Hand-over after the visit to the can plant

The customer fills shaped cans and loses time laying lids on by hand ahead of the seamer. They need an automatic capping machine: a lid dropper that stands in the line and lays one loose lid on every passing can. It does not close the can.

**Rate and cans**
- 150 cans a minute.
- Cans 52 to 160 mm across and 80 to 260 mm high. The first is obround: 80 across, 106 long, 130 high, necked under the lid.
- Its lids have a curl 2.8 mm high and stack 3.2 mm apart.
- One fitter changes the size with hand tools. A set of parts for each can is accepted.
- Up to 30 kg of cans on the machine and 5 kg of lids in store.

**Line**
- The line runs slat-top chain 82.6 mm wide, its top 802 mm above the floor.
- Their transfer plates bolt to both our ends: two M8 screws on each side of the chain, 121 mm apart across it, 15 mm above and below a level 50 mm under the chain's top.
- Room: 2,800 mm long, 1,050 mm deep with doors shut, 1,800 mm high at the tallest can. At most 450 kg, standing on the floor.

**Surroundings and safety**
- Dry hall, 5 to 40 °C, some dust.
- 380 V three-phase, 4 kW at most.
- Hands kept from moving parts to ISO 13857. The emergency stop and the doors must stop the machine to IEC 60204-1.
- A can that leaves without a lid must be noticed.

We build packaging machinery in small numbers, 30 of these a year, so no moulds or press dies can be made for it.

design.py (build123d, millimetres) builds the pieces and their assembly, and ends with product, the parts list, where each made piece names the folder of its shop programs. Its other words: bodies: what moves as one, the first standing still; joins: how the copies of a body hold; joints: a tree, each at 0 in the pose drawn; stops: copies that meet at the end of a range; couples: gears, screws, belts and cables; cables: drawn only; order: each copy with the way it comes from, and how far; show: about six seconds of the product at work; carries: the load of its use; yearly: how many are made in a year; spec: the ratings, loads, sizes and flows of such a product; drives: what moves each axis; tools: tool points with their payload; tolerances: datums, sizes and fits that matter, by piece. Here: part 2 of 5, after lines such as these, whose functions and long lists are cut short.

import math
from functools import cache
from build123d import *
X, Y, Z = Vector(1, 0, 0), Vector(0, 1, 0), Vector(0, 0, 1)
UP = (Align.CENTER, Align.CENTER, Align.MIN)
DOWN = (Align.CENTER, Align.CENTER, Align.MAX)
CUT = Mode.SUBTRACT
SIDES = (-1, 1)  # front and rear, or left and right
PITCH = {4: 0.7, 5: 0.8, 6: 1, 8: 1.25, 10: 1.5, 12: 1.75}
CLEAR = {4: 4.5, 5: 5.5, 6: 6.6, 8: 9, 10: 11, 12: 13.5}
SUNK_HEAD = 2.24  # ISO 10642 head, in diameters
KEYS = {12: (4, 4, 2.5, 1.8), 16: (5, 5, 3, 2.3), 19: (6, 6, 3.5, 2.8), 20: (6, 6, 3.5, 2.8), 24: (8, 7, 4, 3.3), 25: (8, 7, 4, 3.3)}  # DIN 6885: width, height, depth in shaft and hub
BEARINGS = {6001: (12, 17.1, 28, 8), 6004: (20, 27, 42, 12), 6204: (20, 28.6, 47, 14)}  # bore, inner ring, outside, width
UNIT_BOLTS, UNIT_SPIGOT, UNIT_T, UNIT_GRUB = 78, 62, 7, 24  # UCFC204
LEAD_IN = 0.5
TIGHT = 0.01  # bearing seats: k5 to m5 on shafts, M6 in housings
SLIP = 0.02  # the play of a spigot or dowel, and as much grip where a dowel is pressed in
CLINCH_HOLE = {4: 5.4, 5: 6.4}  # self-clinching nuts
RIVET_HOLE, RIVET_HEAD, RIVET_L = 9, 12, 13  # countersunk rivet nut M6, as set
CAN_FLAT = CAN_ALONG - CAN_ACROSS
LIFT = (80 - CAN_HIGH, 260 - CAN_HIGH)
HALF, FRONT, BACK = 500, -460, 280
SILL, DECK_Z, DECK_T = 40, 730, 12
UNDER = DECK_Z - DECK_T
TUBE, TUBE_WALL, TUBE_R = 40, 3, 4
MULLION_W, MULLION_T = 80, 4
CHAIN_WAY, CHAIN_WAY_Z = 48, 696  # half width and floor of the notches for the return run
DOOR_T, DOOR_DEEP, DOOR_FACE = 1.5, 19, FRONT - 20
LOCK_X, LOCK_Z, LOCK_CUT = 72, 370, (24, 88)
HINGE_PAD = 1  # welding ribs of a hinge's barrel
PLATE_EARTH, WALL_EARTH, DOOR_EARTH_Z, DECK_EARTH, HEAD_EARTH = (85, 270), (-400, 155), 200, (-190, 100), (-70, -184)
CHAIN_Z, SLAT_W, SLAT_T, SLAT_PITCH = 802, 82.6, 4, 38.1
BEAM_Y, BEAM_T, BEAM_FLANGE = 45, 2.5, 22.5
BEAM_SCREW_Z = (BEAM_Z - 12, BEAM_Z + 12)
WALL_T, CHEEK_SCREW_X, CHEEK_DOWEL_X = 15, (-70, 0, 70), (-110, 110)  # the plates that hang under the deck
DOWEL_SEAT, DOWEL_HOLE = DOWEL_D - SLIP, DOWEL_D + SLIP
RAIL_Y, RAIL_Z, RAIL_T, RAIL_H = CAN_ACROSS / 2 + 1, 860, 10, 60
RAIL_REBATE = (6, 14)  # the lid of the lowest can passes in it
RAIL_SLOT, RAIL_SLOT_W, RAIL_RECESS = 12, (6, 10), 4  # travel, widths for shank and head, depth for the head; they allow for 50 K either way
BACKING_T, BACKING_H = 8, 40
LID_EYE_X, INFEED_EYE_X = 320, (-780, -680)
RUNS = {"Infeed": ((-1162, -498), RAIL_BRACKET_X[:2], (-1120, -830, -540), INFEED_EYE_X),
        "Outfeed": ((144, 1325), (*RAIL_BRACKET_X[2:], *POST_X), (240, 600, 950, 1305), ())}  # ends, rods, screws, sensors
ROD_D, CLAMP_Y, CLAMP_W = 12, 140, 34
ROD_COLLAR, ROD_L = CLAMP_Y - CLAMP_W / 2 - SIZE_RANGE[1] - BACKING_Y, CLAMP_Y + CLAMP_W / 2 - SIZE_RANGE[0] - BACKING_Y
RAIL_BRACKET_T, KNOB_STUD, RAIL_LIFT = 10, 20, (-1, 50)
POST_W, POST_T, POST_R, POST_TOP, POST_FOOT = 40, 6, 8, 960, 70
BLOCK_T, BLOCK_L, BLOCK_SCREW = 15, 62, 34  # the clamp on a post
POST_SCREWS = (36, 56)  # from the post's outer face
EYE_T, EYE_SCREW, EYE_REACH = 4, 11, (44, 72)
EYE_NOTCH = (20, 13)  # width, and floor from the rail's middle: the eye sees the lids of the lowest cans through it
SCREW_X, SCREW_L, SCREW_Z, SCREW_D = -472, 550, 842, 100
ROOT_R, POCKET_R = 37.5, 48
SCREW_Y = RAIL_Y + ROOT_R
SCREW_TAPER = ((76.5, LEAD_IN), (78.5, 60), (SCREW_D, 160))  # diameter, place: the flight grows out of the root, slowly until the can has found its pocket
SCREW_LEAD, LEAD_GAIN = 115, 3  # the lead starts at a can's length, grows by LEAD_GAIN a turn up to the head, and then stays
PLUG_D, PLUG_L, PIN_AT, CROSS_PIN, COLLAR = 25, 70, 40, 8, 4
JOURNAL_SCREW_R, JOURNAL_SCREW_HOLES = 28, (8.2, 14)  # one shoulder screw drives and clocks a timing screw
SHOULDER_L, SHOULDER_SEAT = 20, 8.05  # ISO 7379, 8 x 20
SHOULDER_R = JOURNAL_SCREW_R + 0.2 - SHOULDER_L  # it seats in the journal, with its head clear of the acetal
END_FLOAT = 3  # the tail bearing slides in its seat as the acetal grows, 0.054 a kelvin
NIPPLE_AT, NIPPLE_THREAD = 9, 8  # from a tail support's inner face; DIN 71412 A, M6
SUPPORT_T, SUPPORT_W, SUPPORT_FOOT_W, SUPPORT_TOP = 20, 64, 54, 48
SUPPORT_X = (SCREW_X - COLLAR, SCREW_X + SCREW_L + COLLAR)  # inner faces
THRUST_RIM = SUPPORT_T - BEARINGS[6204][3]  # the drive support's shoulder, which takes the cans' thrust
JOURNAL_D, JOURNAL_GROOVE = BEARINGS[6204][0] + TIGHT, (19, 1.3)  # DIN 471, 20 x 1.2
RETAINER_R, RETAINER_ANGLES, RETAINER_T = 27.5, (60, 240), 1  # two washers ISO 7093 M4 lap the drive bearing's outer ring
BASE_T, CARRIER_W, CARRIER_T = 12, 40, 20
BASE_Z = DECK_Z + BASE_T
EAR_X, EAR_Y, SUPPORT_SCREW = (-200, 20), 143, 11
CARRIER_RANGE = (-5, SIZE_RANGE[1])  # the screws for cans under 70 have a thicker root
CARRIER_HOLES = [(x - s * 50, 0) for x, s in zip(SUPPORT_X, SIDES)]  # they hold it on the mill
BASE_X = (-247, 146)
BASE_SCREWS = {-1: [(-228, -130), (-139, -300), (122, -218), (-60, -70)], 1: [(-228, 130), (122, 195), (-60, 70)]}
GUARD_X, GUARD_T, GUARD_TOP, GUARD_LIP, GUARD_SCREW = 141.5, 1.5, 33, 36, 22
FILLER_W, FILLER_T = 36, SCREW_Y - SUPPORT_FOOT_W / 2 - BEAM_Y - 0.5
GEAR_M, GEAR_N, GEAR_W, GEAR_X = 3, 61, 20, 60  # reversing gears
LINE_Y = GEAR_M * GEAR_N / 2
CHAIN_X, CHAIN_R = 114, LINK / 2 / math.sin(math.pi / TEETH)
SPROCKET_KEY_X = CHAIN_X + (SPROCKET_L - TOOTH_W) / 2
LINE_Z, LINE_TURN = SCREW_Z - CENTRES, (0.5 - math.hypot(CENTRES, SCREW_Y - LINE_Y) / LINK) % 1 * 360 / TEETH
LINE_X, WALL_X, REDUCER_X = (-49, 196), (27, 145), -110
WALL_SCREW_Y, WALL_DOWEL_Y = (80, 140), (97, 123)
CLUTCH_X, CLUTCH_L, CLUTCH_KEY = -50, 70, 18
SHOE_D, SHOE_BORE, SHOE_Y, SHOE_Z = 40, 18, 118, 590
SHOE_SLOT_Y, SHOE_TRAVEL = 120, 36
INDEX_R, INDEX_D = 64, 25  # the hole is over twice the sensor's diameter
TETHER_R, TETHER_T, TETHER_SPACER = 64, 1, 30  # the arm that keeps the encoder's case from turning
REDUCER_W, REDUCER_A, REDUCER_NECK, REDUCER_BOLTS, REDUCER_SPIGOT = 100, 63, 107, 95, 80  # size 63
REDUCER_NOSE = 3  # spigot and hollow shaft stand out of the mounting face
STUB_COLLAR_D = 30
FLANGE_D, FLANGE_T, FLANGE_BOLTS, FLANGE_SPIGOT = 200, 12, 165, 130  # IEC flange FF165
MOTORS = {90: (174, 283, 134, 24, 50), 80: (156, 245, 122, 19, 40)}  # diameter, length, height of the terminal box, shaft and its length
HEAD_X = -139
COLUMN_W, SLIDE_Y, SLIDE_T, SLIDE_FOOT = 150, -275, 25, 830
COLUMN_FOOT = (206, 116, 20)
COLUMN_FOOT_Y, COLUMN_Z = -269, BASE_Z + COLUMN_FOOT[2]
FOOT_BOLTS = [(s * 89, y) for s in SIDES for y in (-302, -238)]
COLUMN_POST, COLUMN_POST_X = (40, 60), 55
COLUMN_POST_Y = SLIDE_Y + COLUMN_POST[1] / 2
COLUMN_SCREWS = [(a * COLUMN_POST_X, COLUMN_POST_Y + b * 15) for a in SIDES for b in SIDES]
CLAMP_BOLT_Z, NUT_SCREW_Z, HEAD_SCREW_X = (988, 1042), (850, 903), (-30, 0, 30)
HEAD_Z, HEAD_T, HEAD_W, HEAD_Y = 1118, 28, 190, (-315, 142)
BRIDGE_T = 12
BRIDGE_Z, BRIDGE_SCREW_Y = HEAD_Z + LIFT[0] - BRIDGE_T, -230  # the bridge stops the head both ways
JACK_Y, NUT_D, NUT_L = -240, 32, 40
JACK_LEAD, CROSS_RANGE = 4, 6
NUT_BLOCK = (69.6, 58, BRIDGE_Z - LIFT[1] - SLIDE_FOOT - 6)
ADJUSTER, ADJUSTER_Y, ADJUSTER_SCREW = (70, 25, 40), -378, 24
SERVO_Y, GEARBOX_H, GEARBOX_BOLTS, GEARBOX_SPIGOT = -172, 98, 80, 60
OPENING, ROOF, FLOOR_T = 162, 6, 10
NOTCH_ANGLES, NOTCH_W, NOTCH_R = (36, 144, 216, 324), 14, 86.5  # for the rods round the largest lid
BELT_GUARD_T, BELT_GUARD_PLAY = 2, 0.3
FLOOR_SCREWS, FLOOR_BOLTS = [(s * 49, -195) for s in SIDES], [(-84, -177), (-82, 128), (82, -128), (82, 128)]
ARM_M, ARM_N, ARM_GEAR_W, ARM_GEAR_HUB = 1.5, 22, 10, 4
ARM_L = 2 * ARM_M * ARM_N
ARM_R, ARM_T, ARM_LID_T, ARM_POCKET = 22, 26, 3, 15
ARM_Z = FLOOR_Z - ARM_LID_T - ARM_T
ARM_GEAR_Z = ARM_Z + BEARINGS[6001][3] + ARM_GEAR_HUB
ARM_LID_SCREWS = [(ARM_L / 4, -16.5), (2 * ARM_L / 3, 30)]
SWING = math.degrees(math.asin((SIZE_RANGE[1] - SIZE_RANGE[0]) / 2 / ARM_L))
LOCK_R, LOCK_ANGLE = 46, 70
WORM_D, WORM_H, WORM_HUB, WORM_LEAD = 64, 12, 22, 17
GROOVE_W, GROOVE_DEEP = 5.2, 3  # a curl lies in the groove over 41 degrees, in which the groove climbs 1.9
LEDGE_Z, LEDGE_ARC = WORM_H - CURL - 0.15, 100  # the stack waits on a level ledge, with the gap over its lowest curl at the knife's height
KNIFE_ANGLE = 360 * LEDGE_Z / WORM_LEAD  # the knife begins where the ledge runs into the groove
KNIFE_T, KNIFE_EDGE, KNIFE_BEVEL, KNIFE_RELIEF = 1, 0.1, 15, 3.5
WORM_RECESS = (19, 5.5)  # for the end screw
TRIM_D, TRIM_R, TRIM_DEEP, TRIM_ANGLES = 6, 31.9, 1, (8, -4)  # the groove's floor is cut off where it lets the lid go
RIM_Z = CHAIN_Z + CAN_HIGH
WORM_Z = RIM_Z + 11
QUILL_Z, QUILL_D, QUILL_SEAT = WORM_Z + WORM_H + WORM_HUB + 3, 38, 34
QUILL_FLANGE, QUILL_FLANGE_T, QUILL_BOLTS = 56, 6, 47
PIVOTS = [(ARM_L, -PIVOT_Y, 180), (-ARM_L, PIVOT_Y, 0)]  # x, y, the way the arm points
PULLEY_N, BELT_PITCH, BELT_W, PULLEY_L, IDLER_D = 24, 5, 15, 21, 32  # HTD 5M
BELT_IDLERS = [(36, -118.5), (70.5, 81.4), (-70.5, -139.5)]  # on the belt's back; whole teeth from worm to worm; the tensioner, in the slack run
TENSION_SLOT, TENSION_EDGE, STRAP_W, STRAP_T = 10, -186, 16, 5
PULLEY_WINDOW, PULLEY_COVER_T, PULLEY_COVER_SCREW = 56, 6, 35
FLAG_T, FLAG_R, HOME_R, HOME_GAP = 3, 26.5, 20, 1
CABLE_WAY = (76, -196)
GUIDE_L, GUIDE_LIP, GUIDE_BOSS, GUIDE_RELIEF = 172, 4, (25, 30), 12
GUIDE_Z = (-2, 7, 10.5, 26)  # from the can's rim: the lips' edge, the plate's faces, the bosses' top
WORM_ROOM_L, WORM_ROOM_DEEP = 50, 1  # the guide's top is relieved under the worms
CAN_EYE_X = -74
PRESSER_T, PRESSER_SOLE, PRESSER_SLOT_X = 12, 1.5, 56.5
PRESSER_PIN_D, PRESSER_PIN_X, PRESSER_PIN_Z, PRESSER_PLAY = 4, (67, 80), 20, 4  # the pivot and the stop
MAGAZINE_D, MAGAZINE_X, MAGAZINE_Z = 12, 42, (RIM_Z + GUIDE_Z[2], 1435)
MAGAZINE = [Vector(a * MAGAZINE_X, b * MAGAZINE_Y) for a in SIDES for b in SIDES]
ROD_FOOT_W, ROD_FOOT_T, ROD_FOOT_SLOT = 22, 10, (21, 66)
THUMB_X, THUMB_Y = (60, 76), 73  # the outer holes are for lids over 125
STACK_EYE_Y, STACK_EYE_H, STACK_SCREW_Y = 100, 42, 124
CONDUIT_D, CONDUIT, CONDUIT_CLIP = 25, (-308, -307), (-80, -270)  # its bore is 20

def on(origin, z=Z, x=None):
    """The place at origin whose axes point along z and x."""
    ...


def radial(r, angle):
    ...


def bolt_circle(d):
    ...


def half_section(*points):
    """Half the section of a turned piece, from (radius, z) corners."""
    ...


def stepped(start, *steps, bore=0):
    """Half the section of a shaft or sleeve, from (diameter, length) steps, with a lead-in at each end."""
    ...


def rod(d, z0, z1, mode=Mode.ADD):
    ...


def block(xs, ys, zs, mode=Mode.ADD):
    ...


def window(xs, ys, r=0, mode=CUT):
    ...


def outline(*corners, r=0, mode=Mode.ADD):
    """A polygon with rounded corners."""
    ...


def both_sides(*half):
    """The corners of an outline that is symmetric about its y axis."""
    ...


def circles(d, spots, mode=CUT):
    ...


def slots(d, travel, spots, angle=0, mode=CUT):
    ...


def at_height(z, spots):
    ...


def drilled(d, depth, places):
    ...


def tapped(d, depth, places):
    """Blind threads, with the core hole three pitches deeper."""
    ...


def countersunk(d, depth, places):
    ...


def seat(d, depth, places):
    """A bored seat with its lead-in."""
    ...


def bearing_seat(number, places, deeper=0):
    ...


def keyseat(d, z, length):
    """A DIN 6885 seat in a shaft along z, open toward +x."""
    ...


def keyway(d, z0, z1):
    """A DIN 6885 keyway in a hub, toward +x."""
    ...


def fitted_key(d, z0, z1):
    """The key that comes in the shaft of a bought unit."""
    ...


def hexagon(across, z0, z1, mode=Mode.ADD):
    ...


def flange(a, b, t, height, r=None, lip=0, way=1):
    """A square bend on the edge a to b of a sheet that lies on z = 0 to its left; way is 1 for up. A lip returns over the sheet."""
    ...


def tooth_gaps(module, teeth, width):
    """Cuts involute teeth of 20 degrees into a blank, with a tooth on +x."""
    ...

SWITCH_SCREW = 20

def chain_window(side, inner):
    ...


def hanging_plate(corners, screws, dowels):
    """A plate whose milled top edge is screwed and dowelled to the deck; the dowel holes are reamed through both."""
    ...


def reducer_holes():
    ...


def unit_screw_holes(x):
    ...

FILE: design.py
# ---------------------------------------------------------------- guide rails

def guide_rail(run):
    """Along z, with the face that the cans touch on x = 0. It grows with warmth: its second screw is tight, the others are locked a quarter turn slack."""
    ends, _, screws, _ = RUNS[run]
    with BuildPart() as rail:
        block((0, RAIL_T), (-RAIL_H / 2, RAIL_H / 2), ends)
        for width, deep in zip(RAIL_SLOT_W, (RAIL_T, RAIL_RECESS)):
            with BuildSketch(Plane.YZ):
                slots(width, RAIL_SLOT, [(0, x) for x in screws], 90, Mode.ADD)
            extrude(amount=deep, mode=CUT)
    return rail.part


def backing(run):
    ends, rods, screws, eyes = RUNS[run]
    with BuildPart() as bar:
        block((0, BACKING_T), (-BACKING_H / 2, BACKING_H / 2), ends)
        countersunk(6, BACKING_T, [on((0, 0, x), -X) for x in rods])
        drilled(5, BACKING_T, [on((0, 0, x), -X) for x in screws] + [on((0, s * EYE_SCREW, x), -X) for x in eyes for s in SIDES])
    return bar.part


def eye_notches(t, h):
    """In both edges, so that the piece serves either side."""
    width, floor = EYE_NOTCH
    for s in SIDES:
        block((0, t), (s * floor, s * h / 2), (LID_EYE_X - width / 2, LID_EYE_X + width / 2), CUT)


def make_infeed_rail():
    return guide_rail("Infeed")


def make_outfeed_rail():
    deep, high = RAIL_REBATE
    with BuildPart() as rail:
        add(guide_rail("Outfeed"))
        for s in SIDES:  # both edges, so that it serves either side
            block((0, deep), (s * (RAIL_H / 2 - high), s * RAIL_H / 2), RUNS["Outfeed"][0], CUT)
        eye_notches(RAIL_T, RAIL_H)
    return rail.part


def make_infeed_backing():
    return backing("Infeed")


def make_outfeed_backing():
    with BuildPart() as bar:
        add(backing("Outfeed"))
        eye_notches(BACKING_T, BACKING_H)
    return bar.part


def make_rail_rod():
    with BuildPart() as bar:
        revolve(stepped(0, (18, ROD_COLLAR), (ROD_D, ROD_L - ROD_COLLAR)))
        tapped(6, 14, [on((0, 0, 0), -Z), Pos(0, 0, ROD_L)])
    return bar.part


def make_rail_post():
    bend, top = POST_T + POST_R, POST_TOP - DECK_Z
    with BuildPart() as post:
        with BuildSketch() as upright:
            window((-POST_W / 2, POST_W / 2), (bend, top), mode=Mode.ADD)
            fillet(upright.vertices().group_by(Axis.Y)[-1], 8)
            slots(ROD_D + 2, 100, [(0, top - 68)], 90)
        extrude(amount=POST_T)
        flange((-POST_W / 2, bend), (POST_W / 2, bend), POST_T, POST_FOOT, POST_R)
        drilled(CLEAR[8], POST_T, [on((0, POST_T, y), Y) for y in POST_SCREWS])
    return post.part


def make_eye_post():
    """For the eye that looks for lids, or its reflector; the slot reaches the lids of all cans."""
    bend, (low, high) = POST_T + POST_R, [RIM_Z + h - DECK_Z for h in LIFT]
    with BuildPart() as post:
        with BuildSketch() as upright:
            window((-POST_W / 2, POST_W / 2), (bend, high + 18), mode=Mode.ADD)
            fillet(upright.vertices().group_by(Axis.Y)[-1], 8)
            slots(12.4, high - low, [(0, (low + high) / 2)], 90)
        extrude(amount=POST_T)
        flange((-POST_W / 2, bend), (POST_W / 2, bend), POST_T, POST_FOOT, POST_R)
        drilled(CLEAR[8], POST_T, [on((0, POST_T, y), Y) for y in POST_SCREWS])
    return post.part


def make_post_clamp():
    with BuildPart() as clamp:
        block((-POST_W / 2, POST_W / 2), (-BLOCK_T / 2, BLOCK_T / 2), (-15, BLOCK_L - 15))
        drilled(ROD_D + 0.2, BLOCK_T, [on((0, BLOCK_T / 2, 0), Y)])
        drilled(10, BLOCK_T, [on((0, BLOCK_T / 2, BLOCK_SCREW), Y)])
        drilled(6, POST_W / 2, [on((POST_W / 2, 0, 0), X)])
    return clamp.part


def make_sensor_bracket():
    with BuildPart() as bracket:
        with BuildSketch():
            window((-13, 13), (-19, EYE_REACH[1] + 14), 4, Mode.ADD)
            circles(CLEAR[5], [(0, s * EYE_SCREW) for s in SIDES])
            slots(12.4, EYE_REACH[1] - EYE_REACH[0], [(0, sum(EYE_REACH) / 2)], 90)
        extrude(amount=EYE_T / 2, both=True)
    return bracket.part


# ---------------------------------------------------------------- timing screws and their drive

def base_plate_holes(side):
    chain_window(side, 0)
    circles(8, [(x, side * EAR_Y) for x in EAR_X])


def make_front_base():
    step = 2 * HEAD_X - BASE_X[0]
    with BuildPart() as base:
        with BuildSketch():
            outline((BASE_X[0], -334), (step, -334), (step, -244), (BASE_X[1], -244), (BASE_X[1], -55), (BASE_X[0], -55), r=4)
            base_plate_holes(-1)
            circles(10, [(HEAD_X + x, y) for x, y in FOOT_BOLTS])
        extrude(amount=BASE_T)
        countersunk(8, BASE_T, at_height(BASE_T, BASE_SCREWS[-1]))
    return base.part


def make_rear_base():
    with BuildPart() as base:
        with BuildSketch():
            window(BASE_X, (55, 215), 4, Mode.ADD)
            base_plate_holes(1)
        extrude(amount=BASE_T)
        countersunk(8, BASE_T, at_height(BASE_T, BASE_SCREWS[1]))
    return base.part


def make_screw_carrier():
    ear, (inward, outward) = EAR_Y - SCREW_Y, CARRIER_RANGE
    with BuildPart() as carrier:
        with BuildSketch():
            window(SUPPORT_X, (-CARRIER_W / 2, CARRIER_W / 2), mode=Mode.ADD)
            for x in EAR_X:
                window((x - 28, x + 28), (0, ear - inward + 15), 10, Mode.ADD)
            slots(CLEAR[8], outward - inward - 1, [(x, ear - (inward + outward) / 2) for x in EAR_X], 90)
            circles(CLEAR[6], CARRIER_HOLES)
        extrude(amount=CARRIER_T / 2, both=True)
        tapped(8, 18, [on((x, a * SUPPORT_SCREW, 0), X * s) for x, s in zip(SUPPORT_X, SIDES) for a in SIDES])
    return carrier.part


def support_blank():
    foot = BASE_Z - SCREW_Z
    with BuildSketch() as plan:
        outline(*both_sides((SUPPORT_FOOT_W / 2, foot + 0.5), (SUPPORT_FOOT_W / 2, -42), (SUPPORT_W / 2, -34), (SUPPORT_W / 2, SUPPORT_TOP)), r=9)
        circles(CLEAR[8], [(s * SUPPORT_SCREW, foot + CARRIER_T / 2) for s in SIDES])
        circles(38, [(0, 0)])
    extrude(plan.sketch, amount=-SUPPORT_T)


def make_tail_support():
    """Without its two screws it slides off the bearing, to change the timing screw. A nipple on top greases the sliding seat."""
    _, _, outside, width = BEARINGS[6204]
    with BuildPart() as support:
        support_blank()
        seat(outside + SLIP, width + END_FLOAT, [Pos()])
        for d, depth in ((6, NIPPLE_THREAD), (6 - PITCH[6], SUPPORT_TOP)):
            drilled(d, depth, [on((0, SUPPORT_TOP, -NIPPLE_AT), Y)])
    return support.part


RETAINERS = [radial(RETAINER_R, angle) for angle in RETAINER_ANGLES]


def make_drive_support():
    """Its seat opens toward the sprocket, under the chain's guard."""
    with BuildPart() as support:
        support_blank()
        bearing_seat(6204, [Pos()])
        tapped(4, 9, at_height(0, RETAINERS))
        tapped(5, 10, [on((s * SUPPORT_W / 2, a * GUARD_SCREW, -SUPPORT_T / 2), X * s) for s in SIDES for a in SIDES])
    return support.part


def pocket_middle(turns):
    """Where along the screw the pocket lies, so many turns past the head."""
    return HEAD_X - SCREW_X + SCREW_LEAD * turns + LEAD_GAIN / 2 * min(turns, 0) ** 2


def screw_blank():
    r, deep, crest = PLUG_D / 2, PLUG_L + 2, [(d / 2, z) for d, z in SCREW_TAPER]
    with BuildPart() as blank:
        revolve(half_section((0, 0), (crest[0][0] - LEAD_IN, 0), *crest, (SCREW_D / 2, SCREW_L - LEAD_IN), (SCREW_D / 2 - LEAD_IN, SCREW_L), (0, SCREW_L)))
        with Locations(on((0, 0, 0), -Z), Pos(0, 0, SCREW_L)):
            add(Solid.revolve(half_section((0, 0), (r + LEAD_IN, 0), (r, -LEAD_IN), (r, -deep), (0, -deep - 0.6 * r)), 360, Axis.Z), mode=CUT)
        drilled(CROSS_PIN, SCREW_D, [on((SCREW_D / 2, 0, PIN_AT), X)])
        for d, floor in zip(JOURNAL_SCREW_HOLES, (0, JOURNAL_SCREW_R)):
            drilled(d, SCREW_D / 2 - floor, [on((SCREW_D / 2, 0, SCREW_L - PIN_AT), X)])
    return blank.part


def timing_screw(hand):
    """The pocket has the can's flat for its floor, and an arc for each of its ends."""
    flank = [(ROOT_R + POCKET_R - p.X, CAN_FLAT / 2 + p.Y) for p in (radial(POCKET_R, angle) for angle in (0, 23, 46))]
    sections = []
    for k in range(-87, 58):
        out, middle = radial(1, 15 * k * hand), pocket_middle(k / 24)
        behind, ahead = [[out * r + Z * (middle + s * z) for r, z in flank] for s in SIDES]
        sections.append(Wire([Edge.make_three_point_arc(*behind[::-1]), Edge.make_line(behind[0], ahead[0]), Edge.make_three_point_arc(*ahead), Edge.make_line(ahead[2], behind[2])]))
    with BuildPart() as screw:
        add(screw_blank())
        for k in range(0, len(sections) - 1, 48):  # two turns at a time
            add(Solid.make_loft(sections[k:k + 49]), mode=CUT)
    return screw.part


def make_front_timing_screw():
    return timing_screw(1)


def make_rear_timing_screw():
    return timing_screw(-1)


def journal(collar, steps, *cross_holes):
    revolve(stepped(-PLUG_L - COLLAR, (PLUG_D - 0.03, PLUG_L), (28, collar), *steps))
    for d, depth in cross_holes:
        drilled(d, depth, [on((PLUG_D / 2, 0, -COLLAR - PIN_AT), X)])


def make_tail_journal():
    with BuildPart() as stub:
        journal(COLLAR, [(JOURNAL_D, 16)], (CROSS_PIN, PLUG_D))
    return stub.part


def make_drive_journal():
    steps = [(JOURNAL_D, SUPPORT_T - THRUST_RIM), JOURNAL_GROOVE, (JOURNAL_D, 35 - JOURNAL_GROOVE[1])]
    with BuildPart() as stub:
        journal(COLLAR + THRUST_RIM, steps, (6, PLUG_D), (SHOULDER_SEAT, PLUG_D / 2 - SHOULDER_R))
        keyseat(20, SPROCKET_KEY_X - SUPPORT_X[1], 20)
    return stub.part


def make_front_guard():
    """The support shuts one end and the filler the side under the slats; the lip covers the chain's window in the deck."""
    x, top, foot, step, back = SUPPORT_W / 2 - GUARD_T, GUARD_TOP - 2 * GUARD_T, BASE_Z - SCREW_Z + 4, CHAIN_Z + 3 - SCREW_Z, -SUPPORT_FOOT_W / 2
    corners, deep = [(x, foot), (x, top), (-x, top), (-x, step), (back, step), (back, foot)], GUARD_X - SUPPORT_X[1] - 0.5
    with BuildPart() as lip:
        flange((-deep, 0), (-3 * GUARD_T, 0), GUARD_T, GUARD_LIP)
    with BuildPart() as guard:
        with BuildSketch():
            outline(*corners)
        extrude(amount=GUARD_T)
        for a, b, height in zip(corners, corners[1:], (deep, deep - SUPPORT_T, deep - SUPPORT_T)):
            flange(a, b, GUARD_T, height)
        with Locations(on((SUPPORT_W / 2, foot, 0), X, -Z)):
            add(lip.part)
        drilled(CLEAR[5], GUARD_T, [on((SUPPORT_W / 2 + GUARD_T, s * GUARD_SCREW, GUARD_X - SUPPORT_X[1] - SUPPORT_T / 2), X) for s in SIDES])
    return guard.part


def make_rear_guard():
    return mirror(make_front_guard(), Plane.YZ)


def make_guard_filler():
    """A change part, as thick as the gap that the can's width leaves between the beam and a chain guard."""
    with BuildPart() as filler:
        with BuildSketch():
            window((-FILLER_W / 2, FILLER_W / 2), (1, CHAIN_Z - DECK_Z - 1), 2, Mode.ADD)
        extrude(amount=FILLER_T)
        countersunk(8, FILLER_T, [Pos(0, z - DECK_Z, FILLER_T) for z in BEAM_SCREW_Z])
    return filler.part


def make_shaft_hanger():
    """Its two bored seats keep the gears' centres."""
    top = UNDER - LINE_Z
    with BuildPart() as hanger:
        hanging_plate(both_sides((125, -66), (178, 110), (178, top)), [s * y for s in SIDES for y in WALL_SCREW_Y], [s * WALL_DOWEL_Y[1] for s in SIDES])
        with BuildSketch():
            window((-CHAIN_WAY - 2, CHAIN_WAY + 2), (45, top + 20), 10, Mode.ADD)
            slots(12, SHOE_TRAVEL, [(s * SHOE_SLOT_Y, SHOE_Z - LINE_Z) for s in SIDES], mode=Mode.ADD)
            circles(12.4, [(LINE_Y - INDEX_R, 0)], Mode.ADD)
            circles(6, [(TETHER_R - LINE_Y, 0)], Mode.ADD)
        extrude(amount=WALL_T, mode=CUT)
        for s in SIDES:
            seat(UNIT_SPIGOT, WALL_T, [Pos(s * LINE_Y, 0, WALL_T)])
            unit_screw_holes(s * LINE_Y)
    return hanger.part


def make_reducer_hanger():
    top = UNDER - LINE_Z
    with BuildPart() as hanger:
        hanging_plate([(-70, -62), (62, -62), (62, 70), (35, top - 40), (35, top), (-70, top)], [LINE_Y - y for y in WALL_SCREW_Y], [LINE_Y - y for y in WALL_DOWEL_Y])
        reducer_holes()
    return hanger.part


STUB_KEYS = [(REDUCER_X - REDUCER_W / 2, 50), (CLUTCH_X - CLUTCH_KEY, 25)]
LINE_KEYS = (CLUTCH_X + CLUTCH_KEY, GEAR_X + 18, SPROCKET_KEY_X)


def make_stub_shaft():
    """Its collar lies between the reducer's hollow shaft and the clutch's hub, and keeps the claws in the spider."""
    start, nose, hub = REDUCER_X - REDUCER_W, REDUCER_X + REDUCER_NOSE, CLUTCH_X - CLUTCH_L / 2
    with BuildPart() as shaft:
        revolve(stepped(start, (25 - SLIP, nose - start), (STUB_COLLAR_D, hub - nose), (25 - SLIP, CLUTCH_X - 1 - hub)))
        for x, length in STUB_KEYS:
            keyseat(25, x, length)
    return shaft.part


def make_line_shaft():
    with BuildPart() as shaft:
        revolve(stepped(LINE_X[0], (20, LINE_X[1] - LINE_X[0])))
        for x in LINE_KEYS:
            keyseat(20, x, 20)
    return shaft.part


GEAR_HUB, GEAR_HUB_L = 44, 16


def gear_blank():
    with BuildPart() as blank:
        revolve(stepped(0, (GEAR_M * (GEAR_N + 2), GEAR_W), (GEAR_HUB, GEAR_HUB_L), bore=20))
    return blank.part


def make_reversing_gear():
    with BuildPart() as gear:
        add(gear_blank())
        tooth_gaps(GEAR_M, GEAR_N, GEAR_W)
        keyway(20, 0, GEAR_W + GEAR_HUB_L)
        drilled(6, GEAR_HUB / 2, [on((0, GEAR_HUB / 2, GEAR_W + GEAR_HUB_L / 2), Y)])
        drilled(INDEX_D, GEAR_W, [Pos(0, INDEX_R, GEAR_W)])  # the index sensor sees this hole
    return gear.part


SHOE_L = WALL_X[1] - CHAIN_X + 9


def make_chain_shoe():
    with BuildPart() as shoe:
        revolve(stepped(0, (SHOE_D, SHOE_L), bore=SHOE_BORE))
    return shoe.part


# ---------------------------------------------------------------- column, about the lid's axis

def make_column_foot():
    w, d, t = COLUMN_FOOT
    with BuildPart() as foot:
        with BuildSketch():
            with Locations((0, COLUMN_FOOT_Y)):
                RectangleRounded(w, d, 4)
            slots(CLEAR[10], 2 * CROSS_RANGE - 1, FOOT_BOLTS, 90)
        extrude(amount=t)
        countersunk(10, t, [on((x, y, 0), -Z) for x, y in COLUMN_SCREWS])
        tapped(12, 36, [on((0, COLUMN_FOOT_Y - d / 2, t / 2), -Y)])
        seat(18, 12, [Pos(0, JACK_Y, t)])
        drilled(14, t, [Pos(0, JACK_Y, t)])
    return foot.part


def make_adjuster_block():
    w, d, h = ADJUSTER
    with BuildPart() as lug:
        with BuildSketch(Plane.XZ):
            outline(*both_sides((w / 2, 0), (w / 2, 16), (15, 16), (15, h)), r=2)
            circles(CLEAR[12], [(0, BASE_T + COLUMN_FOOT[2] / 2)])
        extrude(amount=d / 2, both=True)
        drilled(CLEAR[8], 16, [Pos(s * ADJUSTER_SCREW, 0, 16) for s in SIDES])
    return lug.part


def make_column_post():
    with BuildPart() as post:
        Box(*COLUMN_POST, BRIDGE_Z - COLUMN_Z, align=UP)
        tapped(10, 22, [on((0, y - COLUMN_POST_Y, 0), -Z) for _, y in COLUMN_SCREWS[:2]])
        tapped(10, 22, [on((0, -COLUMN_POST[1] / 2, z - COLUMN_Z), -Y) for z in CLAMP_BOLT_Z])
        tapped(8, 16, [Pos(0, BRIDGE_SCREW_Y - COLUMN_POST_Y, BRIDGE_Z - COLUMN_Z)])
    return post.part


def make_column_bridge():
    with BuildPart() as bridge:
        with BuildSketch():
            window((-COLUMN_W / 2, COLUMN_W / 2), (SLIDE_Y + 1, SLIDE_Y + COLUMN_POST[1] - 1), 3, Mode.ADD)
            circles(18, [(0, JACK_Y)])
        extrude(amount=BRIDGE_T)
        countersunk(8, BRIDGE_T, [Pos(s * COLUMN_POST_X, BRIDGE_SCREW_Y, BRIDGE_T) for s in SIDES])
    return bridge.part


def make_head_slide():
    low, high = CLAMP_BOLT_Z[0] - LIFT[1] - 1, CLAMP_BOLT_Z[1] - LIFT[0] + 1
    with BuildPart() as slide:
        with BuildSketch():
            window((-COLUMN_W / 2, COLUMN_W / 2), (SLIDE_FOOT - HEAD_Z, 0), mode=Mode.ADD)
            slots(CLEAR[10], high - low, [(s * COLUMN_POST_X, (low + high) / 2 - HEAD_Z) for s in SIDES], 90)
            circles(CLEAR[8], [(0, z - HEAD_Z) for z in NUT_SCREW_Z])
        extrude(amount=SLIDE_T)
        tapped(10, 20, [on((x, 0, SLIDE_T / 2), Y) for x in HEAD_SCREW_X])
    return slide.part


NUT_BLOCK_Z = BRIDGE_Z - LIFT[1]


def make_nut_block():
    w, d, h = NUT_BLOCK
    with BuildPart() as guide:
        block((-w / 2, w / 2), (SLIDE_Y - JACK_Y, SLIDE_Y - JACK_Y + d), (-h, 0))
        seat(NUT_D, NUT_L, [on((0, 0, -h), -Z)])
        drilled(25, h, [Pos()])
        tapped(8, 12, [on((0, SLIDE_Y - JACK_Y, z - NUT_BLOCK_Z), -Y) for z in NUT_SCREW_Z])
    return guide.part


# ---------------------------------------------------------------- head, about the lid's axis

THUMB_HOLES = [(a * x, b * THUMB_Y) for x in THUMB_X for a in SIDES for b in SIDES]
STACK_SCREWS = [(s * 9, STACK_SCREW_Y) for s in SIDES]
LOCK_SCREWS = [Vector(x, y) + radial(LOCK_R, turn + LOCK_ANGLE) for x, y, turn in PIVOTS]
QUILL_SCREWS = [radial(QUILL_BOLTS / 2, 120 * k) for k in range(3)]
KNIFE_SCREWS = [radial(22, angle) for angle in (20, 170)]  # uneven, so that the knife fits one way only
PULLEY_COVER_SCREWS = [(s * PULLEY_COVER_SCREW, SERVO_Y) for s in SIDES]


def lid_way(wall=0, mode=CUT):
    """The way of the largest lid and its rods, or the outside of a wall round it."""
    Circle(OPENING / 2 + wall, mode=mode)
    for angle in NOTCH_ANGLES:
        with Locations(radial(NOTCH_R - 5, angle)):
            SlotCenterToCenter(10, NOTCH_W + 2 * wall, rotation=angle, mode=mode)


def make_belt_guard():
    """It shuts the belt off from lids of every size. It stands on the head floor, and its two ears lie under the head plate's roof."""
    reach = OPENING / 2 + 9
    with BuildPart() as guard:
        with BuildSketch():
            lid_way(BELT_GUARD_T, Mode.ADD)
        extrude(amount=HEAD_T - 0.5)
        block((-10, 10), (-reach, reach), (0, HEAD_T - ROOF - BELT_GUARD_PLAY))
        with BuildSketch():
            lid_way(mode=Mode.ADD)
        extrude(amount=HEAD_T, mode=CUT)
    return guard.part


def make_head_plate():
    wall = HEAD_W / 2 - 3.5
    with BuildPart() as plate:
        with BuildSketch():
            window((-HEAD_W / 2, HEAD_W / 2), HEAD_Y, 4, Mode.ADD)
            lid_way(BELT_GUARD_T + BELT_GUARD_PLAY)
            circles(14, [CABLE_WAY])
            circles(GEARBOX_SPIGOT, [(0, SERVO_Y)])
            circles(26, [(0, JACK_Y)])  # a socket reaches the height screw here
            circles(CLEAR[10], [(x, SLIDE_Y - SLIDE_T / 2) for x in HEAD_SCREW_X])
            circles(6, THUMB_HOLES)
            circles(CLEAR[6], FLOOR_BOLTS)
        extrude(amount=HEAD_T)
        with BuildSketch():  # the belt's room
            outline((38, SERVO_Y - 38), (38, SERVO_Y), (wall, -102), (wall, 110), (-wall, 110), (-wall, -163), (-38, -183), (-38, SERVO_Y - 38), r=9)
        extrude(amount=HEAD_T - ROOF, mode=CUT)
        countersunk(6, ROOF, [on((p.X, SERVO_Y + p.Y, HEAD_T - ROOF), -Z) for p in bolt_circle(GEARBOX_BOLTS)])
        tapped(6, 13, [on((x, y, 0), -Z) for x, y in FLOOR_SCREWS])
        tapped(5, 10, at_height(HEAD_T, [*STACK_SCREWS, CONDUIT_CLIP, HEAD_EARTH]))
    return plate.part


def make_head_floor():
    x = HEAD_W / 2
    with BuildPart() as floor:
        with BuildSketch():
            outline((58, SERVO_Y - 42), (x, -138), (x, HEAD_Y[1]), (-x, HEAD_Y[1]), (-x, TENSION_EDGE), (-58, TENSION_EDGE), (-58, SERVO_Y - 42), r=4)
            lid_way()
            circles(PULLEY_WINDOW, [(0, SERVO_Y)])  # the drive pulley goes into the slack belt from here
            circles(5, PULLEY_COVER_SCREWS)
            circles(22, [p[:2] for p in PIVOTS])
            circles(8, LOCK_SCREWS)
            circles(6, FLOOR_BOLTS)
            slots(CLEAR[8], TENSION_SLOT, BELT_IDLERS[2:], 90)
        extrude(amount=FLOOR_T)
        bearing_seat(6001, at_height(FLOOR_T, PIVOTS))
        countersunk(6, FLOOR_T, [on((x, y, 0), -Z) for x, y in FLOOR_SCREWS])
        countersunk(8, FLOOR_T, [on((x, y, 0), -Z) for x, y in BELT_IDLERS[:2]])
    return floor.part


def make_tension_strap():
    """About the tensioner's screw, with x toward the head floor's edge, on which the screw in its hook bears."""
    hook = BELT_IDLERS[2][1] - TENSION_EDGE + TENSION_SLOT / 2 + 1
    with BuildPart() as strap:
        with BuildSketch():
            outline((-12, -STRAP_T), (hook + 8, -STRAP_T), (hook + 8, FLOOR_T - 0.5), (hook, FLOOR_T - 0.5), (hook, 0), (-12, 0), r=1)
        extrude(amount=STRAP_W / 2, both=True)
        drilled(CLEAR[8], STRAP_T, [on((0, 0, 0), Y)])
        drilled(5, 8, [on((hook + 8, FLOOR_T / 2 - 1, 0), X)])
    return strap.part


def make_home_flag():
    with BuildPart() as flag:
        with BuildSketch():
            Circle(13)
            window((-FLAG_R + 1, 0), (-7, 7), 2, Mode.ADD)
            circles(16.2, [(0, 0)])
            window((0, 10.5), (-2.6, 2.6))  # it sits on the gearbox's key
        extrude(amount=FLAG_T)
    return flag.part


def make_pulley_cover():
    with BuildPart() as cover:
        with BuildSketch():
            slots(PULLEY_WINDOW + 6, 22, [(0, SERVO_Y)], mode=Mode.ADD)
            circles(CLEAR[5], PULLEY_COVER_SCREWS)
            circles(12, [(0, SERVO_Y - HOME_R)])  # M12 x 1, for the home sensor
        extrude(amount=PULLEY_COVER_T)
    return cover.part

def arm_plan():
    """The outline of a swing arm, about its pivot, with the curved slot whose ends stop it."""
    reach = SWING - math.degrees((CLEAR[8] - 8) / 2 / LOCK_R)
    way = Edge.make_three_point_arc(*[radial(LOCK_R, LOCK_ANGLE + s * reach) for s in (-1, 0, 1)])
    with BuildSketch() as plan:
        with BuildLine():
            Line((0, -ARM_R), (ARM_L, -ARM_R))
            ThreePointArc((ARM_L, -ARM_R), (ARM_L + ARM_R, 0), Vector(ARM_L, 0) + radial(ARM_R, 50))
            FilletPolyline(Vector(ARM_L, 0) + radial(ARM_R, 50), (32, 58), (-ARM_R, 58), (-ARM_R, 0), radius=16)
            RadiusArc((-ARM_R, 0), (0, -ARM_R), -ARM_R)
        make_face()
        circles(QUILL_FLANGE, [(ARM_L, 0)], Mode.ADD)
        fillet(plan.vertices().filter_by(lambda v: v.X > ARM_L - ARM_R and abs(v.Y) > 1), 9)
        SlotArc(way, CLEAR[8], mode=CUT)
    return plan.sketch


def make_swing_arm():
    with BuildPart() as arm:
        extrude(arm_plan(), amount=ARM_T)
        with BuildSketch(Plane.XY.offset(ARM_T)) as room:  # the gears run here in grease
            circles(ARM_TIP_D + 2, [(k * ARM_L / 2, 0) for k in range(3)], Mode.ADD)
            fillet(room.vertices().filter_by(lambda v: abs(v.Y) > 1), 2)
        extrude(amount=-ARM_POCKET, mode=CUT)
        bearing_seat(6001, [on((0, 0, 0), -Z)])
        drilled(22, ARM_T, [Pos(0, 0, ARM_T)])
        seat(QUILL_SEAT, ARM_T, [on((ARM_L, 0, 0), -Z)])
        drilled(DOWEL_SEAT, ARM_T, [Pos(ARM_L / 2, 0, ARM_T)])
        tapped(4, 9, at_height(ARM_T, ARM_LID_SCREWS))
        tapped(5, 11, [on(p + X * ARM_L, -Z) for p in QUILL_SCREWS])
    return arm.part


def make_arm_lid():
    with BuildPart() as lid:
        extrude(arm_plan(), amount=ARM_LID_T)
        drilled(13, ARM_LID_T, [Pos(0, 0, ARM_LID_T)])
        countersunk(4, ARM_LID_T, at_height(ARM_LID_T, ARM_LID_SCREWS))
    return lid.part


def make_quill():
    length, width = ARM_Z - QUILL_Z, BEARINGS[6001][3]
    with BuildPart() as quill:
        revolve(stepped(0, (QUILL_D, length - QUILL_FLANGE_T), (QUILL_FLANGE, QUILL_FLANGE_T), (QUILL_SEAT - 2 * SLIP, width + 2), bore=22))
        drilled(CLEAR[5], QUILL_FLANGE_T, at_height(length, QUILL_SCREWS))
        bearing_seat(6001, [on((0, 0, 0), -Z)])
        bearing_seat(6001, [Pos(0, 0, length + width + 2)], 2)
    return quill.part


CIRCLIP_Z, CIRCLIP_GROOVE = ARM_GEAR_Z + ARM_GEAR_W, (11.5, 1.1)  # DIN 471, 12 x 1
GEAR_KEY_Z, GEAR_KEY_L = ARM_GEAR_Z + 3, 10
HUB_KEY_L, PULLEY_KEY_Z, WORM_KEY_Z = 16, HEAD_Z + PULLEY_L / 2, WORM_Z + 25  # a shaft's keys lie in line, and so clock the worms
SPINDLE_WAIST = 11.9  # the lower bearing slips over it


def make_pivot_shaft():
    with BuildPart() as shaft:
        revolve(stepped(-3, (16, 3), (12 + TIGHT, CIRCLIP_Z - ARM_Z), CIRCLIP_GROOVE, (12 + TIGHT, HEAD_Z + PULLEY_L - CIRCLIP_Z - 2)))
        keyseat(12, GEAR_KEY_Z - ARM_Z, GEAR_KEY_L)
        keyseat(12, PULLEY_KEY_Z - ARM_Z, HUB_KEY_L)
    return shaft.part


def make_worm_spindle():
    end = WORM_RECESS[1] + 0.5
    with BuildPart() as spindle:
        revolve(stepped(end, (12 - SLIP, WORM_H + WORM_HUB - end), (16, 3), (12 + TIGHT, 9), (SPINDLE_WAIST, ARM_Z - QUILL_Z - 10), (12 + TIGHT, CIRCLIP_Z - ARM_Z + 1), CIRCLIP_GROOVE, (12 + TIGHT, 2)))
        keyseat(12, GEAR_KEY_Z - WORM_Z, GEAR_KEY_L)
        keyseat(12, WORM_KEY_Z - WORM_Z, HUB_KEY_L)
        tapped(5, 11, [on((0, 0, end), -Z)])
    return spindle.part


ARM_TIP_D, ARM_HUB_D, IDLER_HUB_D, IDLER_HUBS, IDLER_BORE = ARM_M * (ARM_N + 2), 19, 16, (0.9, 3.8), 8.05


def arm_gear_blank():
    with BuildPart() as blank:
        revolve(stepped(-ARM_GEAR_HUB, (ARM_HUB_D, ARM_GEAR_HUB), (ARM_TIP_D, ARM_GEAR_W), bore=12))
    return blank.part


def make_arm_gear():
    with BuildPart() as gear:
        add(arm_gear_blank())
        tooth_gaps(ARM_M, ARM_N, ARM_GEAR_W)
        keyway(12, -ARM_GEAR_HUB, ARM_GEAR_W)
    return gear.part


def idler_gear_blank():
    with BuildPart() as blank:
        revolve(stepped(-IDLER_HUBS[0], (IDLER_HUB_D, IDLER_HUBS[0]), (ARM_TIP_D, ARM_GEAR_W), (IDLER_HUB_D, IDLER_HUBS[1]), bore=IDLER_BORE))
    return blank.part


def make_idler_gear():
    with BuildPart() as gear:
        add(idler_gear_blank())
        tooth_gaps(ARM_M, ARM_N, ARM_GEAR_W)
    return gear.part


WORM_HUB_D = 30


def worm_blank():
    with BuildPart() as blank:
        revolve(stepped(0, (WORM_D, WORM_H), (WORM_HUB_D, WORM_HUB), bore=12))
        seat(*WORM_RECESS, [on((0, 0, 0), -Z)])
    return blank.part


TRIM_ENDS = [radial(TRIM_R, angle) for angle in TRIM_ANGLES]
LEDGE_WAY = [radial(TRIM_R, KNIFE_ANGLE - 5 + k * LEDGE_ARC / 2) for k in range(3)]


def make_separator_worm():
    """In one turn the groove takes the lowest lid down from the ledge, while the knife carries the rest of the stack."""
    root = WORM_D / 2 - GROOVE_DEEP
    section = half_section((root, 0), (WORM_D / 2 + 1, 0), (WORM_D / 2 + 1, GROOVE_W), (root, GROOVE_W))
    one_turn = Solid.sweep(section, Wire([Edge.make_helix(WORM_LEAD, WORM_LEAD, root)]), is_frenet=True)
    with BuildPart() as worm:
        add(worm_blank())
        for k in (-1, 0):
            add(one_turn.moved(Pos(0, 0, k * WORM_LEAD)), mode=CUT)
        with BuildSketch(Plane.XY.offset(LEDGE_Z)):
            SlotArc(Edge.make_three_point_arc(*LEDGE_WAY), TRIM_D)
        extrude(amount=WORM_H - LEDGE_Z, dir=Z, mode=CUT)
        with BuildSketch():
            SlotCenterPoint(sum(TRIM_ENDS, Vector()) / 2, TRIM_ENDS[1], TRIM_D)
        extrude(amount=TRIM_DEEP, both=True, mode=CUT)
        keyway(12, 0, WORM_H + WORM_HUB)
        tapped(4, 6, at_height(WORM_H, KNIFE_SCREWS))
    return worm.part


def knife_blank():
    with BuildPart() as blank:
        with BuildSketch() as plan:
            Circle(WORM_D / 2)
            outline((0, 0), radial(WORM_D, KNIFE_ANGLE), radial(WORM_D, KNIFE_ANGLE + LEDGE_ARC), mode=CUT)
            Circle(WORM_D / 2 - KNIFE_RELIEF)
            fillet(plan.vertices().filter_by(lambda v: math.hypot(v.X, v.Y) < WORM_D / 2 - 1), 0.6)
            circles(WORM_HUB_D + 0.2, [(0, 0)])
            circles(CLEAR[4], KNIFE_SCREWS)
        extrude(amount=KNIFE_T)
    return blank.part


def make_separator_knife():
    """Its bevelled rim runs in between the two lowest curls; it is cut away over the worm's ledge."""
    r, bevel = WORM_D / 2, (KNIFE_T - KNIFE_EDGE) / math.tan(math.radians(KNIFE_BEVEL))
    with BuildPart() as knife:
        add(knife_blank())
        revolve(half_section((r, KNIFE_EDGE), (r + 1, KNIFE_T), (r - bevel, KNIFE_T)), mode=CUT)
    return knife.part


def make_magazine_rod():
    with BuildPart() as bar:
        length, r = MAGAZINE_Z[1] - MAGAZINE_Z[0], MAGAZINE_D / 2
        revolve(half_section((0, 0), (r - LEAD_IN, 0), (r, LEAD_IN), (r, length - 12), (r - 2.5, length), (0, length)))
        tapped(4, 10, [on((0, 0, 0), -Z)])
    return bar.part


PRESSER_SLOT = (PRESSER_SLOT_X, GUIDE_L / 2 + 10), (-PRESSER_T / 2 - 0.3, PRESSER_T / 2 + 0.3)


def make_lid_guide():
    """A change part that spaces the four rods for its lid, and whose lips keep the falling lid over the can. z = 0 is the can's rim."""
    (edge, under, over, top), (boss_l, boss_w), x = GUIDE_Z, GUIDE_BOSS, GUIDE_L / 2
    with BuildPart() as guide:
        block((-x, x), (-RAIL_Y - GUIDE_LIP, RAIL_Y + GUIDE_LIP), (edge, over))
        for s in SIDES:
            block((s * (x - boss_l), s * x), (-boss_w / 2, boss_w / 2), (over, top))
        block((-x, x), (-RAIL_Y, RAIL_Y), (edge, under), CUT)
        block((-WORM_ROOM_L / 2, WORM_ROOM_L / 2), (-RAIL_Y - GUIDE_LIP, RAIL_Y + GUIDE_LIP), (over - WORM_ROOM_DEEP, over), CUT)
        with BuildSketch():
            SlotCenterToCenter(CAN_FLAT, 2 * RAIL_Y - 0.2)
            window(*PRESSER_SLOT, 4.5, Mode.ADD)
        extrude(amount=top, mode=CUT)
        drilled(GUIDE_RELIEF, under - edge, at_height(under, MAGAZINE))  # room for the countersink
        countersunk(4, over - under, [on(p + Z * under, -Z) for p in MAGAZINE])
        drilled(12, top, [Pos(CAN_EYE_X, 0, top)])  # M12 x 1, for the can sensor
        drilled(PRESSER_PIN_D - SLIP, boss_w, [on((u, boss_w / 2, PRESSER_PIN_Z), Y) for u in PRESSER_PIN_X])
    return guide.part


def make_lid_presser():
    """The lid is dropped a little ahead of its can; this shoe holds it back and presses it into the mouth by its weight."""
    pivot, rest = PRESSER_PIN_X
    with BuildPart() as shoe:
        with BuildSketch():
            outline((62, 11), (80, PRESSER_SOLE), (88, PRESSER_SOLE), (93, 5), (93, 42), (62, 42), r=3)
            circles(PRESSER_PIN_D + 0.1, [(pivot, PRESSER_PIN_Z)])
            circles(PRESSER_PIN_D + PRESSER_PLAY, [(rest, PRESSER_PIN_Z - PRESSER_PLAY / 2)])
        extrude(amount=PRESSER_T / 2, both=True)
    return shoe.part


def make_rod_foot():
    with BuildPart() as foot:
        with BuildSketch():
            near, far = ROD_FOOT_SLOT
            window((3, far + 3), (-ROD_FOOT_W / 2, ROD_FOOT_W / 2), 3, Mode.ADD)
            circles(ROD_FOOT_W, [(far, 0)], Mode.ADD)
            circles(MAGAZINE_D, [(0, 0)])
            slots(8, far - near, [((near + far) / 2, 0)])
        extrude(amount=ROD_FOOT_T)
    return foot.part


def make_stack_bracket():
    bend = 2 * EYE_T
    with BuildPart() as bracket:
        with BuildSketch() as upright:
            window((-17, 17), (bend, STACK_EYE_H + 16), mode=Mode.ADD)
            fillet(upright.vertices().group_by(Axis.Y)[-1], 6)
            circles(12.4, [(0, STACK_EYE_H)])
        extrude(amount=EYE_T)
        flange((-17, bend), (17, bend), EYE_T, 34)
        drilled(CLEAR[5], EYE_T, [on((x, EYE_T, y - STACK_EYE_Y), Y) for x, y in STACK_SCREWS])
    return bracket.part


# ---------------------------------------------------------------- standard parts

SOCKET = {4: 3, 5: 4, 6: 5, 8: 6, 10: 8}
SPANNER = {8: 13, 10: 16, 12: 18}


@cache
def make_shoulder_screw():
    """Its shoulder seats on z = 0."""
    with BuildPart() as screw:
        revolve(stepped(-11, (6, 8.4), (4.6, 2.6), (8, SHOULDER_L), (13, 5.5)))
        hexagon(4, SHOULDER_L + 2.2, SHOULDER_L + 5.5, CUT)
    return screw.part


def make_cap_screw(d, length):
    with BuildPart() as screw:
        rod({4: 7, 5: 8.5, 6: 10, 8: 13, 10: 16}[d], 0, d)
        rod(d, -length, 0)
        hexagon(SOCKET[d], d / 2, d, CUT)
    return screw.part


@cache
def make_button_screw(d, length):
    head, high = {4: 7.6, 5: 9.5, 6: 10.5, 8: 14}[d] / 2, 0.55 * d
    with BuildPart() as screw:
        revolve(half_section((0, -length), (d / 2, -length), (d / 2, 0), (head, 0), (0.9 * head, 0.45 * high), (0.45 * head, high), (0, high)))
        hexagon(0.6 * d, high / 3, high, CUT)
    return screw.part


@cache
def make_sunk_screw(d, length):
    head = SUNK_HEAD * d / 2
    with BuildPart() as screw:
        revolve(half_section((0, -length), (d / 2, -length), (d / 2, d / 2 - head), (head, 0), (0, 0)))
        hexagon(0.6 * d, -0.44 * d, 0, CUT)
    return screw.part


@cache
def make_hex_bolt(d, length):
    with BuildPart() as bolt:
        hexagon(SPANNER[d], 0, {8: 5.3, 10: 6.4, 12: 7.5}[d])
        rod(d, -length, 0)
    return bolt.part


@cache
def make_set_screw(d, length):
    with BuildPart() as screw:
        rod(d, -length, 0)
        chamfer(screw.edges().sort_by(Axis.Z)[0], 0.1 * d)
        hexagon(d / 2, -d / 2, 0, CUT)
    return screw.part


def make_nut(d, across, high):
    with BuildPart() as nut:
        hexagon(across, 0, high)
        rod(d, 0, high, CUT)
    return nut.part


def make_lock_nut(d, across, high, collar):
    with BuildPart() as nut:
        hexagon(across, 0, high)
        rod(0.9 * across, high, high + collar)
        rod(d, 0, high + collar, CUT)
    return nut.part


def make_clinch_nut(d):
    with BuildPart() as nut:
        rod({4: 7.9, 5: 8.7}[d], 0, 2)
        rod(CLINCH_HOLE[d], -0.9, 0)
        rod(d, -0.9, 2, CUT)
    return nut.part


def make_clinch_stud(d, length):
    with BuildPart() as stud:
        rod(d, 0, length)
    return stud.part


def make_rivet_nut():
    """As set, with its neck folded to a collar behind the tube's wall."""
    r, head, wall = RIVET_HOLE / 2, RIVET_HEAD / 2, -TUBE_WALL
    with BuildPart() as nut:
        revolve(half_section((3.6, 0), (head, 0), (r, r - head), (r, wall), (head, wall), (head, wall - 1.5), (r, wall - 1.5), (r, -RIVET_L), (3, -RIVET_L), (3, -6), (3.6, -6)))
    return nut.part


def make_ring(bore, outside, thick):
    with BuildPart() as ring:
        rod(outside, 0, thick)
        rod(bore, 0, thick, CUT)
    return ring.part


def make_inner_ring(number):
    bore, middle, _, width = BEARINGS[number]
    return make_ring(bore, middle, width)


def make_outer_ring(number):
    _, middle, outside, width = BEARINGS[number]
    with BuildPart() as ring:
        add(make_ring(middle + 0.1, outside, width))
        for z in (0, width - 0.3):
            rod(0.86 * outside, z, z + 0.3, CUT)  # the seals lie a little deep
    return ring.part


def make_dowel(d, length):
    with BuildPart() as pin:
        revolve(stepped(0, (d, length)))
    return pin.part


def make_spring_pin(d, length):
    with BuildPart() as pin:
        revolve(stepped(0, (d, length), bore=d - 3))
        block((0, d), (-0.4, 0.4), (0, length), CUT)
    return pin.part


def make_key(d, length):
    """As it lies in a shaft of diameter d along z."""
    width, height, depth, _ = KEYS[d]
    with BuildPart() as key:
        with BuildSketch(Plane((d / 2 - depth, 0, 0), x_dir=Z, z_dir=X)):
            SlotOverall(length, width)
        extrude(amount=height)
    return key.part


def make_circlip():
    with BuildPart() as clip:
        with BuildSketch():
            circles(15, [(-0.4, 0)], Mode.ADD)
            window((4, 9), (-4, 4), 1, Mode.ADD)
            circles(CIRCLIP_GROOVE[0], [(0, 0)])
            window((0, 10), (-0.5, 0.5))
            circles(1.7, [(7.2, s * 2.2) for s in SIDES])
        extrude(amount=1)
    return clip.part


def make_journal_circlip():
    with BuildPart() as clip:
        with BuildSketch():
            circles(23.2, [(-0.5, 0)], Mode.ADD)
            window((7, 12.5), (-5.8, 5.8), 1, Mode.ADD)
            circles(JOURNAL_GROOVE[0], [(0, 0)])
            window((0, 14), (-1.8, 1.8))
            circles(2, [(10.8, s * 3.8) for s in SIDES])
        extrude(amount=1.2)
    return clip.part


def make_flanged_bush():
    with BuildPart() as bush:
        rod(24, 0, 3)
        rod(18, -9, 0)
        rod(12.04, -9, 3, CUT)
    return bush.part


def make_unit_housing():
    """UCFC204, with its insert's outer ring."""
    with BuildPart() as housing:
        revolve(stepped(-5, (UNIT_SPIGOT - SLIP, 5), (100, UNIT_T), (58, 13.5), bore=28.3))
        drilled(12, UNIT_T, at_height(UNIT_T, bolt_circle(UNIT_BOLTS)))
        with Locations(on((0, 28, 14), Y)):
            Cylinder(3, 10, align=UP)  # grease nipple
        rod(47, -5, 1.5, CUT)
    return housing.part


def make_unit_ring():
    with BuildPart() as ring:
        revolve(stepped(-2.7, (28.2, 31), bore=20))
        drilled(6, 15, [on((-15, 0, UNIT_GRUB), -X)])
    return ring.part


def make_star_knob(d, thread, stud):
    high = 0.66 * d
    with BuildPart() as knob:
        with BuildSketch(Plane.XY.offset(high / 2)) as star:
            Circle(d / 2)
            with PolarLocations(0.56 * d, 7):
                Circle(0.15 * d, mode=CUT)
            fillet(star.vertices(), 0.06 * d)
        extrude(amount=0.4 * high)
        revolve(half_section((0, -stud), (thread / 2, -stud), (thread / 2, 0), (0.2 * d + 1, 0), (0.2 * d + 1, 0.25 * high), (0.38 * d, high / 2), (0.38 * d, 0.9 * high), (0.2 * d, high), (0, high)))
    return knob.part


def make_rail_bracket():
    """A stock nylon guide rail bracket; y runs outward from the chain's middle, z is the height."""
    back, near, far = BEAM_Y + RAIL_BRACKET_T, CLAMP_Y - CLAMP_W / 2, CLAMP_Y + CLAMP_W / 2
    with BuildPart() as bracket:
        with BuildSketch(Plane.YZ):
            outline((BEAM_Y, 680), (back + 4, 680), (80, 722), (138, 778), (far + 3, 815), (far + 3, 842), (near - 4, 842), (104, 814), (back + 10, 792), (BEAM_Y, 792), r=4)
        extrude(amount=25, both=True)
        with BuildSketch(Plane.YZ):  # hollow between the two ribs
            outline((back, 670), (far + 10, 670), (far + 10, 830), (near + 2, 830), (110, 806), (back + 12, 785), (back, 785))
        extrude(amount=17, both=True, mode=CUT)
        block((-4.5, 4.5), (BEAM_Y, back), (670, BEAM_SCREW_Z[1] + 5), CUT)  # the slot sets the height
        with BuildSketch(Plane.XY.offset(842)):
            window((-CLAMP_W / 2, CLAMP_W / 2), (near, far), 7, Mode.ADD)
        extrude(amount=40)
        drilled(ROD_D + 0.2, CLAMP_W, [on((0, far, RAIL_Z), Y)])
        drilled(10, 22, [Pos(0, CLAMP_Y, RAIL_Z + 22)])
    return bracket.part


def hinge_half(d, length, way):
    """A drop-shaped barrel whose welding rib points along +x."""
    with Locations(on((0, 0, 0), Z * way)):
        add(Solid.revolve(half_section((0, 0), (d / 2, 0), (d / 2, length / 2 - d / 4), (d / 4, length / 2), (0, length / 2)), 360, Axis.Z))
    block((0, d / 2 + HINGE_PAD), (-d / 5, d / 5), (way, way * (length / 2 - d / 4)))


def make_hinge_pin(d, length):
    with BuildPart() as half:
        hinge_half(d, length, -1)
        rod(0.58 * d, 0, 20)
    return half.part


def make_hinge_cap(d, length):
    with BuildPart() as half:
        hinge_half(d, length, 1)
        rod(0.58 * d + 0.15, 0, 21, CUT)
    return half.part


MULLION_Y = FRONT + TUBE_R + MULLION_T  # its back
LOCK_DEEP, LOCK_AXIS = MULLION_Y - DOOR_FACE, 30


def make_lock_case():
    with BuildPart() as case:
        with BuildSketch():
            RectangleRounded(32, 100, 4)
        extrude(amount=3)
        Box(LOCK_CUT[0] - 0.4, LOCK_CUT[1] - 0.4, 16, align=DOWN)
        with Locations((0, LOCK_AXIS)):
            rod(20, 0.2 - LOCK_DEEP, 0)
            rod(10.1, -LOCK_DEEP, 3, CUT)
    return case.part


def make_lock_handle():
    with BuildPart() as handle:
        with BuildSketch(Plane.XY.offset(3.2)):
            window((-10, 10), (-72, 13), 5, Mode.ADD)
        extrude(amount=6)
        drilled(12, 1, [Pos(0, -58, 9.2)])  # key cylinder
        rod(10, -LOCK_DEEP, 4)
    return handle.part


def make_lock_cam():
    with BuildPart() as cam:
        with BuildSketch(Plane.XY.offset(-LOCK_DEEP)):
            window((-46, 9), (-9, 9), 4, Mode.ADD)
        extrude(amount=-3)
    return cam.part


def make_door_switch(reach):
    """A coded safety switch, or its actuator; their magnets hold the door shut."""
    with BuildPart() as switch:
        Box(18, 2 * SWITCH_SCREW + 10, 4, align=UP)
        Box(18, 28, reach, align=UP)
        drilled(CLEAR[4], 4, [Pos(0, s * SWITCH_SCREW, 4) for s in SIDES])
    return switch.part


# ---------------------------------------------------------------- motors, gearing, chains and belt

def make_motor(frame):
    d, length, top, shaft, _ = MOTORS[frame]
    with BuildPart() as motor:
        with BuildSketch(Plane.XY.offset(-45)):
            Circle(0.44 * d)
            with PolarLocations(0.45 * d, 24):
                Rectangle(0.1 * d, 3)
        extrude(amount=45 + 0.4 * d - length)
        rod(d, -length, 0.4 * d - length)  # fan cowl
        fillet(motor.edges().group_by(Axis.Z)[0], 9)
        rod(0.8 * d, -45, -FLANGE_T)
        rod(FLANGE_D, -FLANGE_T, 0)
        rod(FLANGE_SPIGOT, 0, 3.5)
        block((-48, 48), (0.4 * d, top), (-152, -56))  # terminal box
        rod(shaft + 0.2, 20 - length, 4, CUT)
        rod(0.5 * d + 1, 0.4 * d - length, -45, CUT)
        drilled(12, FLANGE_T, at_height(0, bolt_circle(FLANGE_BOLTS)))
    return motor.part


def make_rotor(frame):
    d, length, _, shaft, out = MOTORS[frame]
    with BuildPart() as rotor:
        rod(shaft, 21 - length, out)
        rod(0.5 * d, 0.4 * d - length + 0.2, -45.2)
        fitted_key(shaft, 6, out - 4)
    return rotor.part


WORM_AXIS = on((REDUCER_A, -REDUCER_NECK, -REDUCER_W / 2), Y, X)  # where the motor sits on a reducer


def make_reducer_housing():
    """The output turns about z; the mounting face is z = 0 and the motor hangs toward -y."""
    with BuildPart() as housing:
        with BuildSketch():
            window((-72, REDUCER_A + 39), (-72, 72), 22, Mode.ADD)
        extrude(amount=-REDUCER_W)
        rod(REDUCER_SPIGOT - SLIP, 0, REDUCER_NOSE)
        with Locations(WORM_AXIS):
            rod(FLANGE_D, 0, FLANGE_T)
            rod(76, FLANGE_T, REDUCER_NECK)
            rod(FLANGE_SPIGOT + 0.05, 0, 4, CUT)
            rod(35.2, 0, 15, CUT)
            rod(38.2, 14.8, REDUCER_NECK + 60, CUT)
            drilled(CLEAR[10], FLANGE_T, at_height(FLANGE_T, bolt_circle(FLANGE_BOLTS)))
        rod(40.2, -REDUCER_W, REDUCER_NOSE, CUT)
        rod(92, -REDUCER_W / 2 - 13.2, 13.2 - REDUCER_W / 2, CUT)
        drilled(8, 18, at_height(0, bolt_circle(REDUCER_BOLTS)))
    return housing.part


def make_reducer_wheel():
    with BuildPart() as wheel:
        rod(40, -REDUCER_W, REDUCER_NOSE)
        rod(2 * REDUCER_A - 39, -REDUCER_W / 2 - 13, 13 - REDUCER_W / 2)
        rod(25, -REDUCER_W, REDUCER_NOSE, CUT)
        keyway(25, -REDUCER_W, REDUCER_NOSE)
    return wheel.part
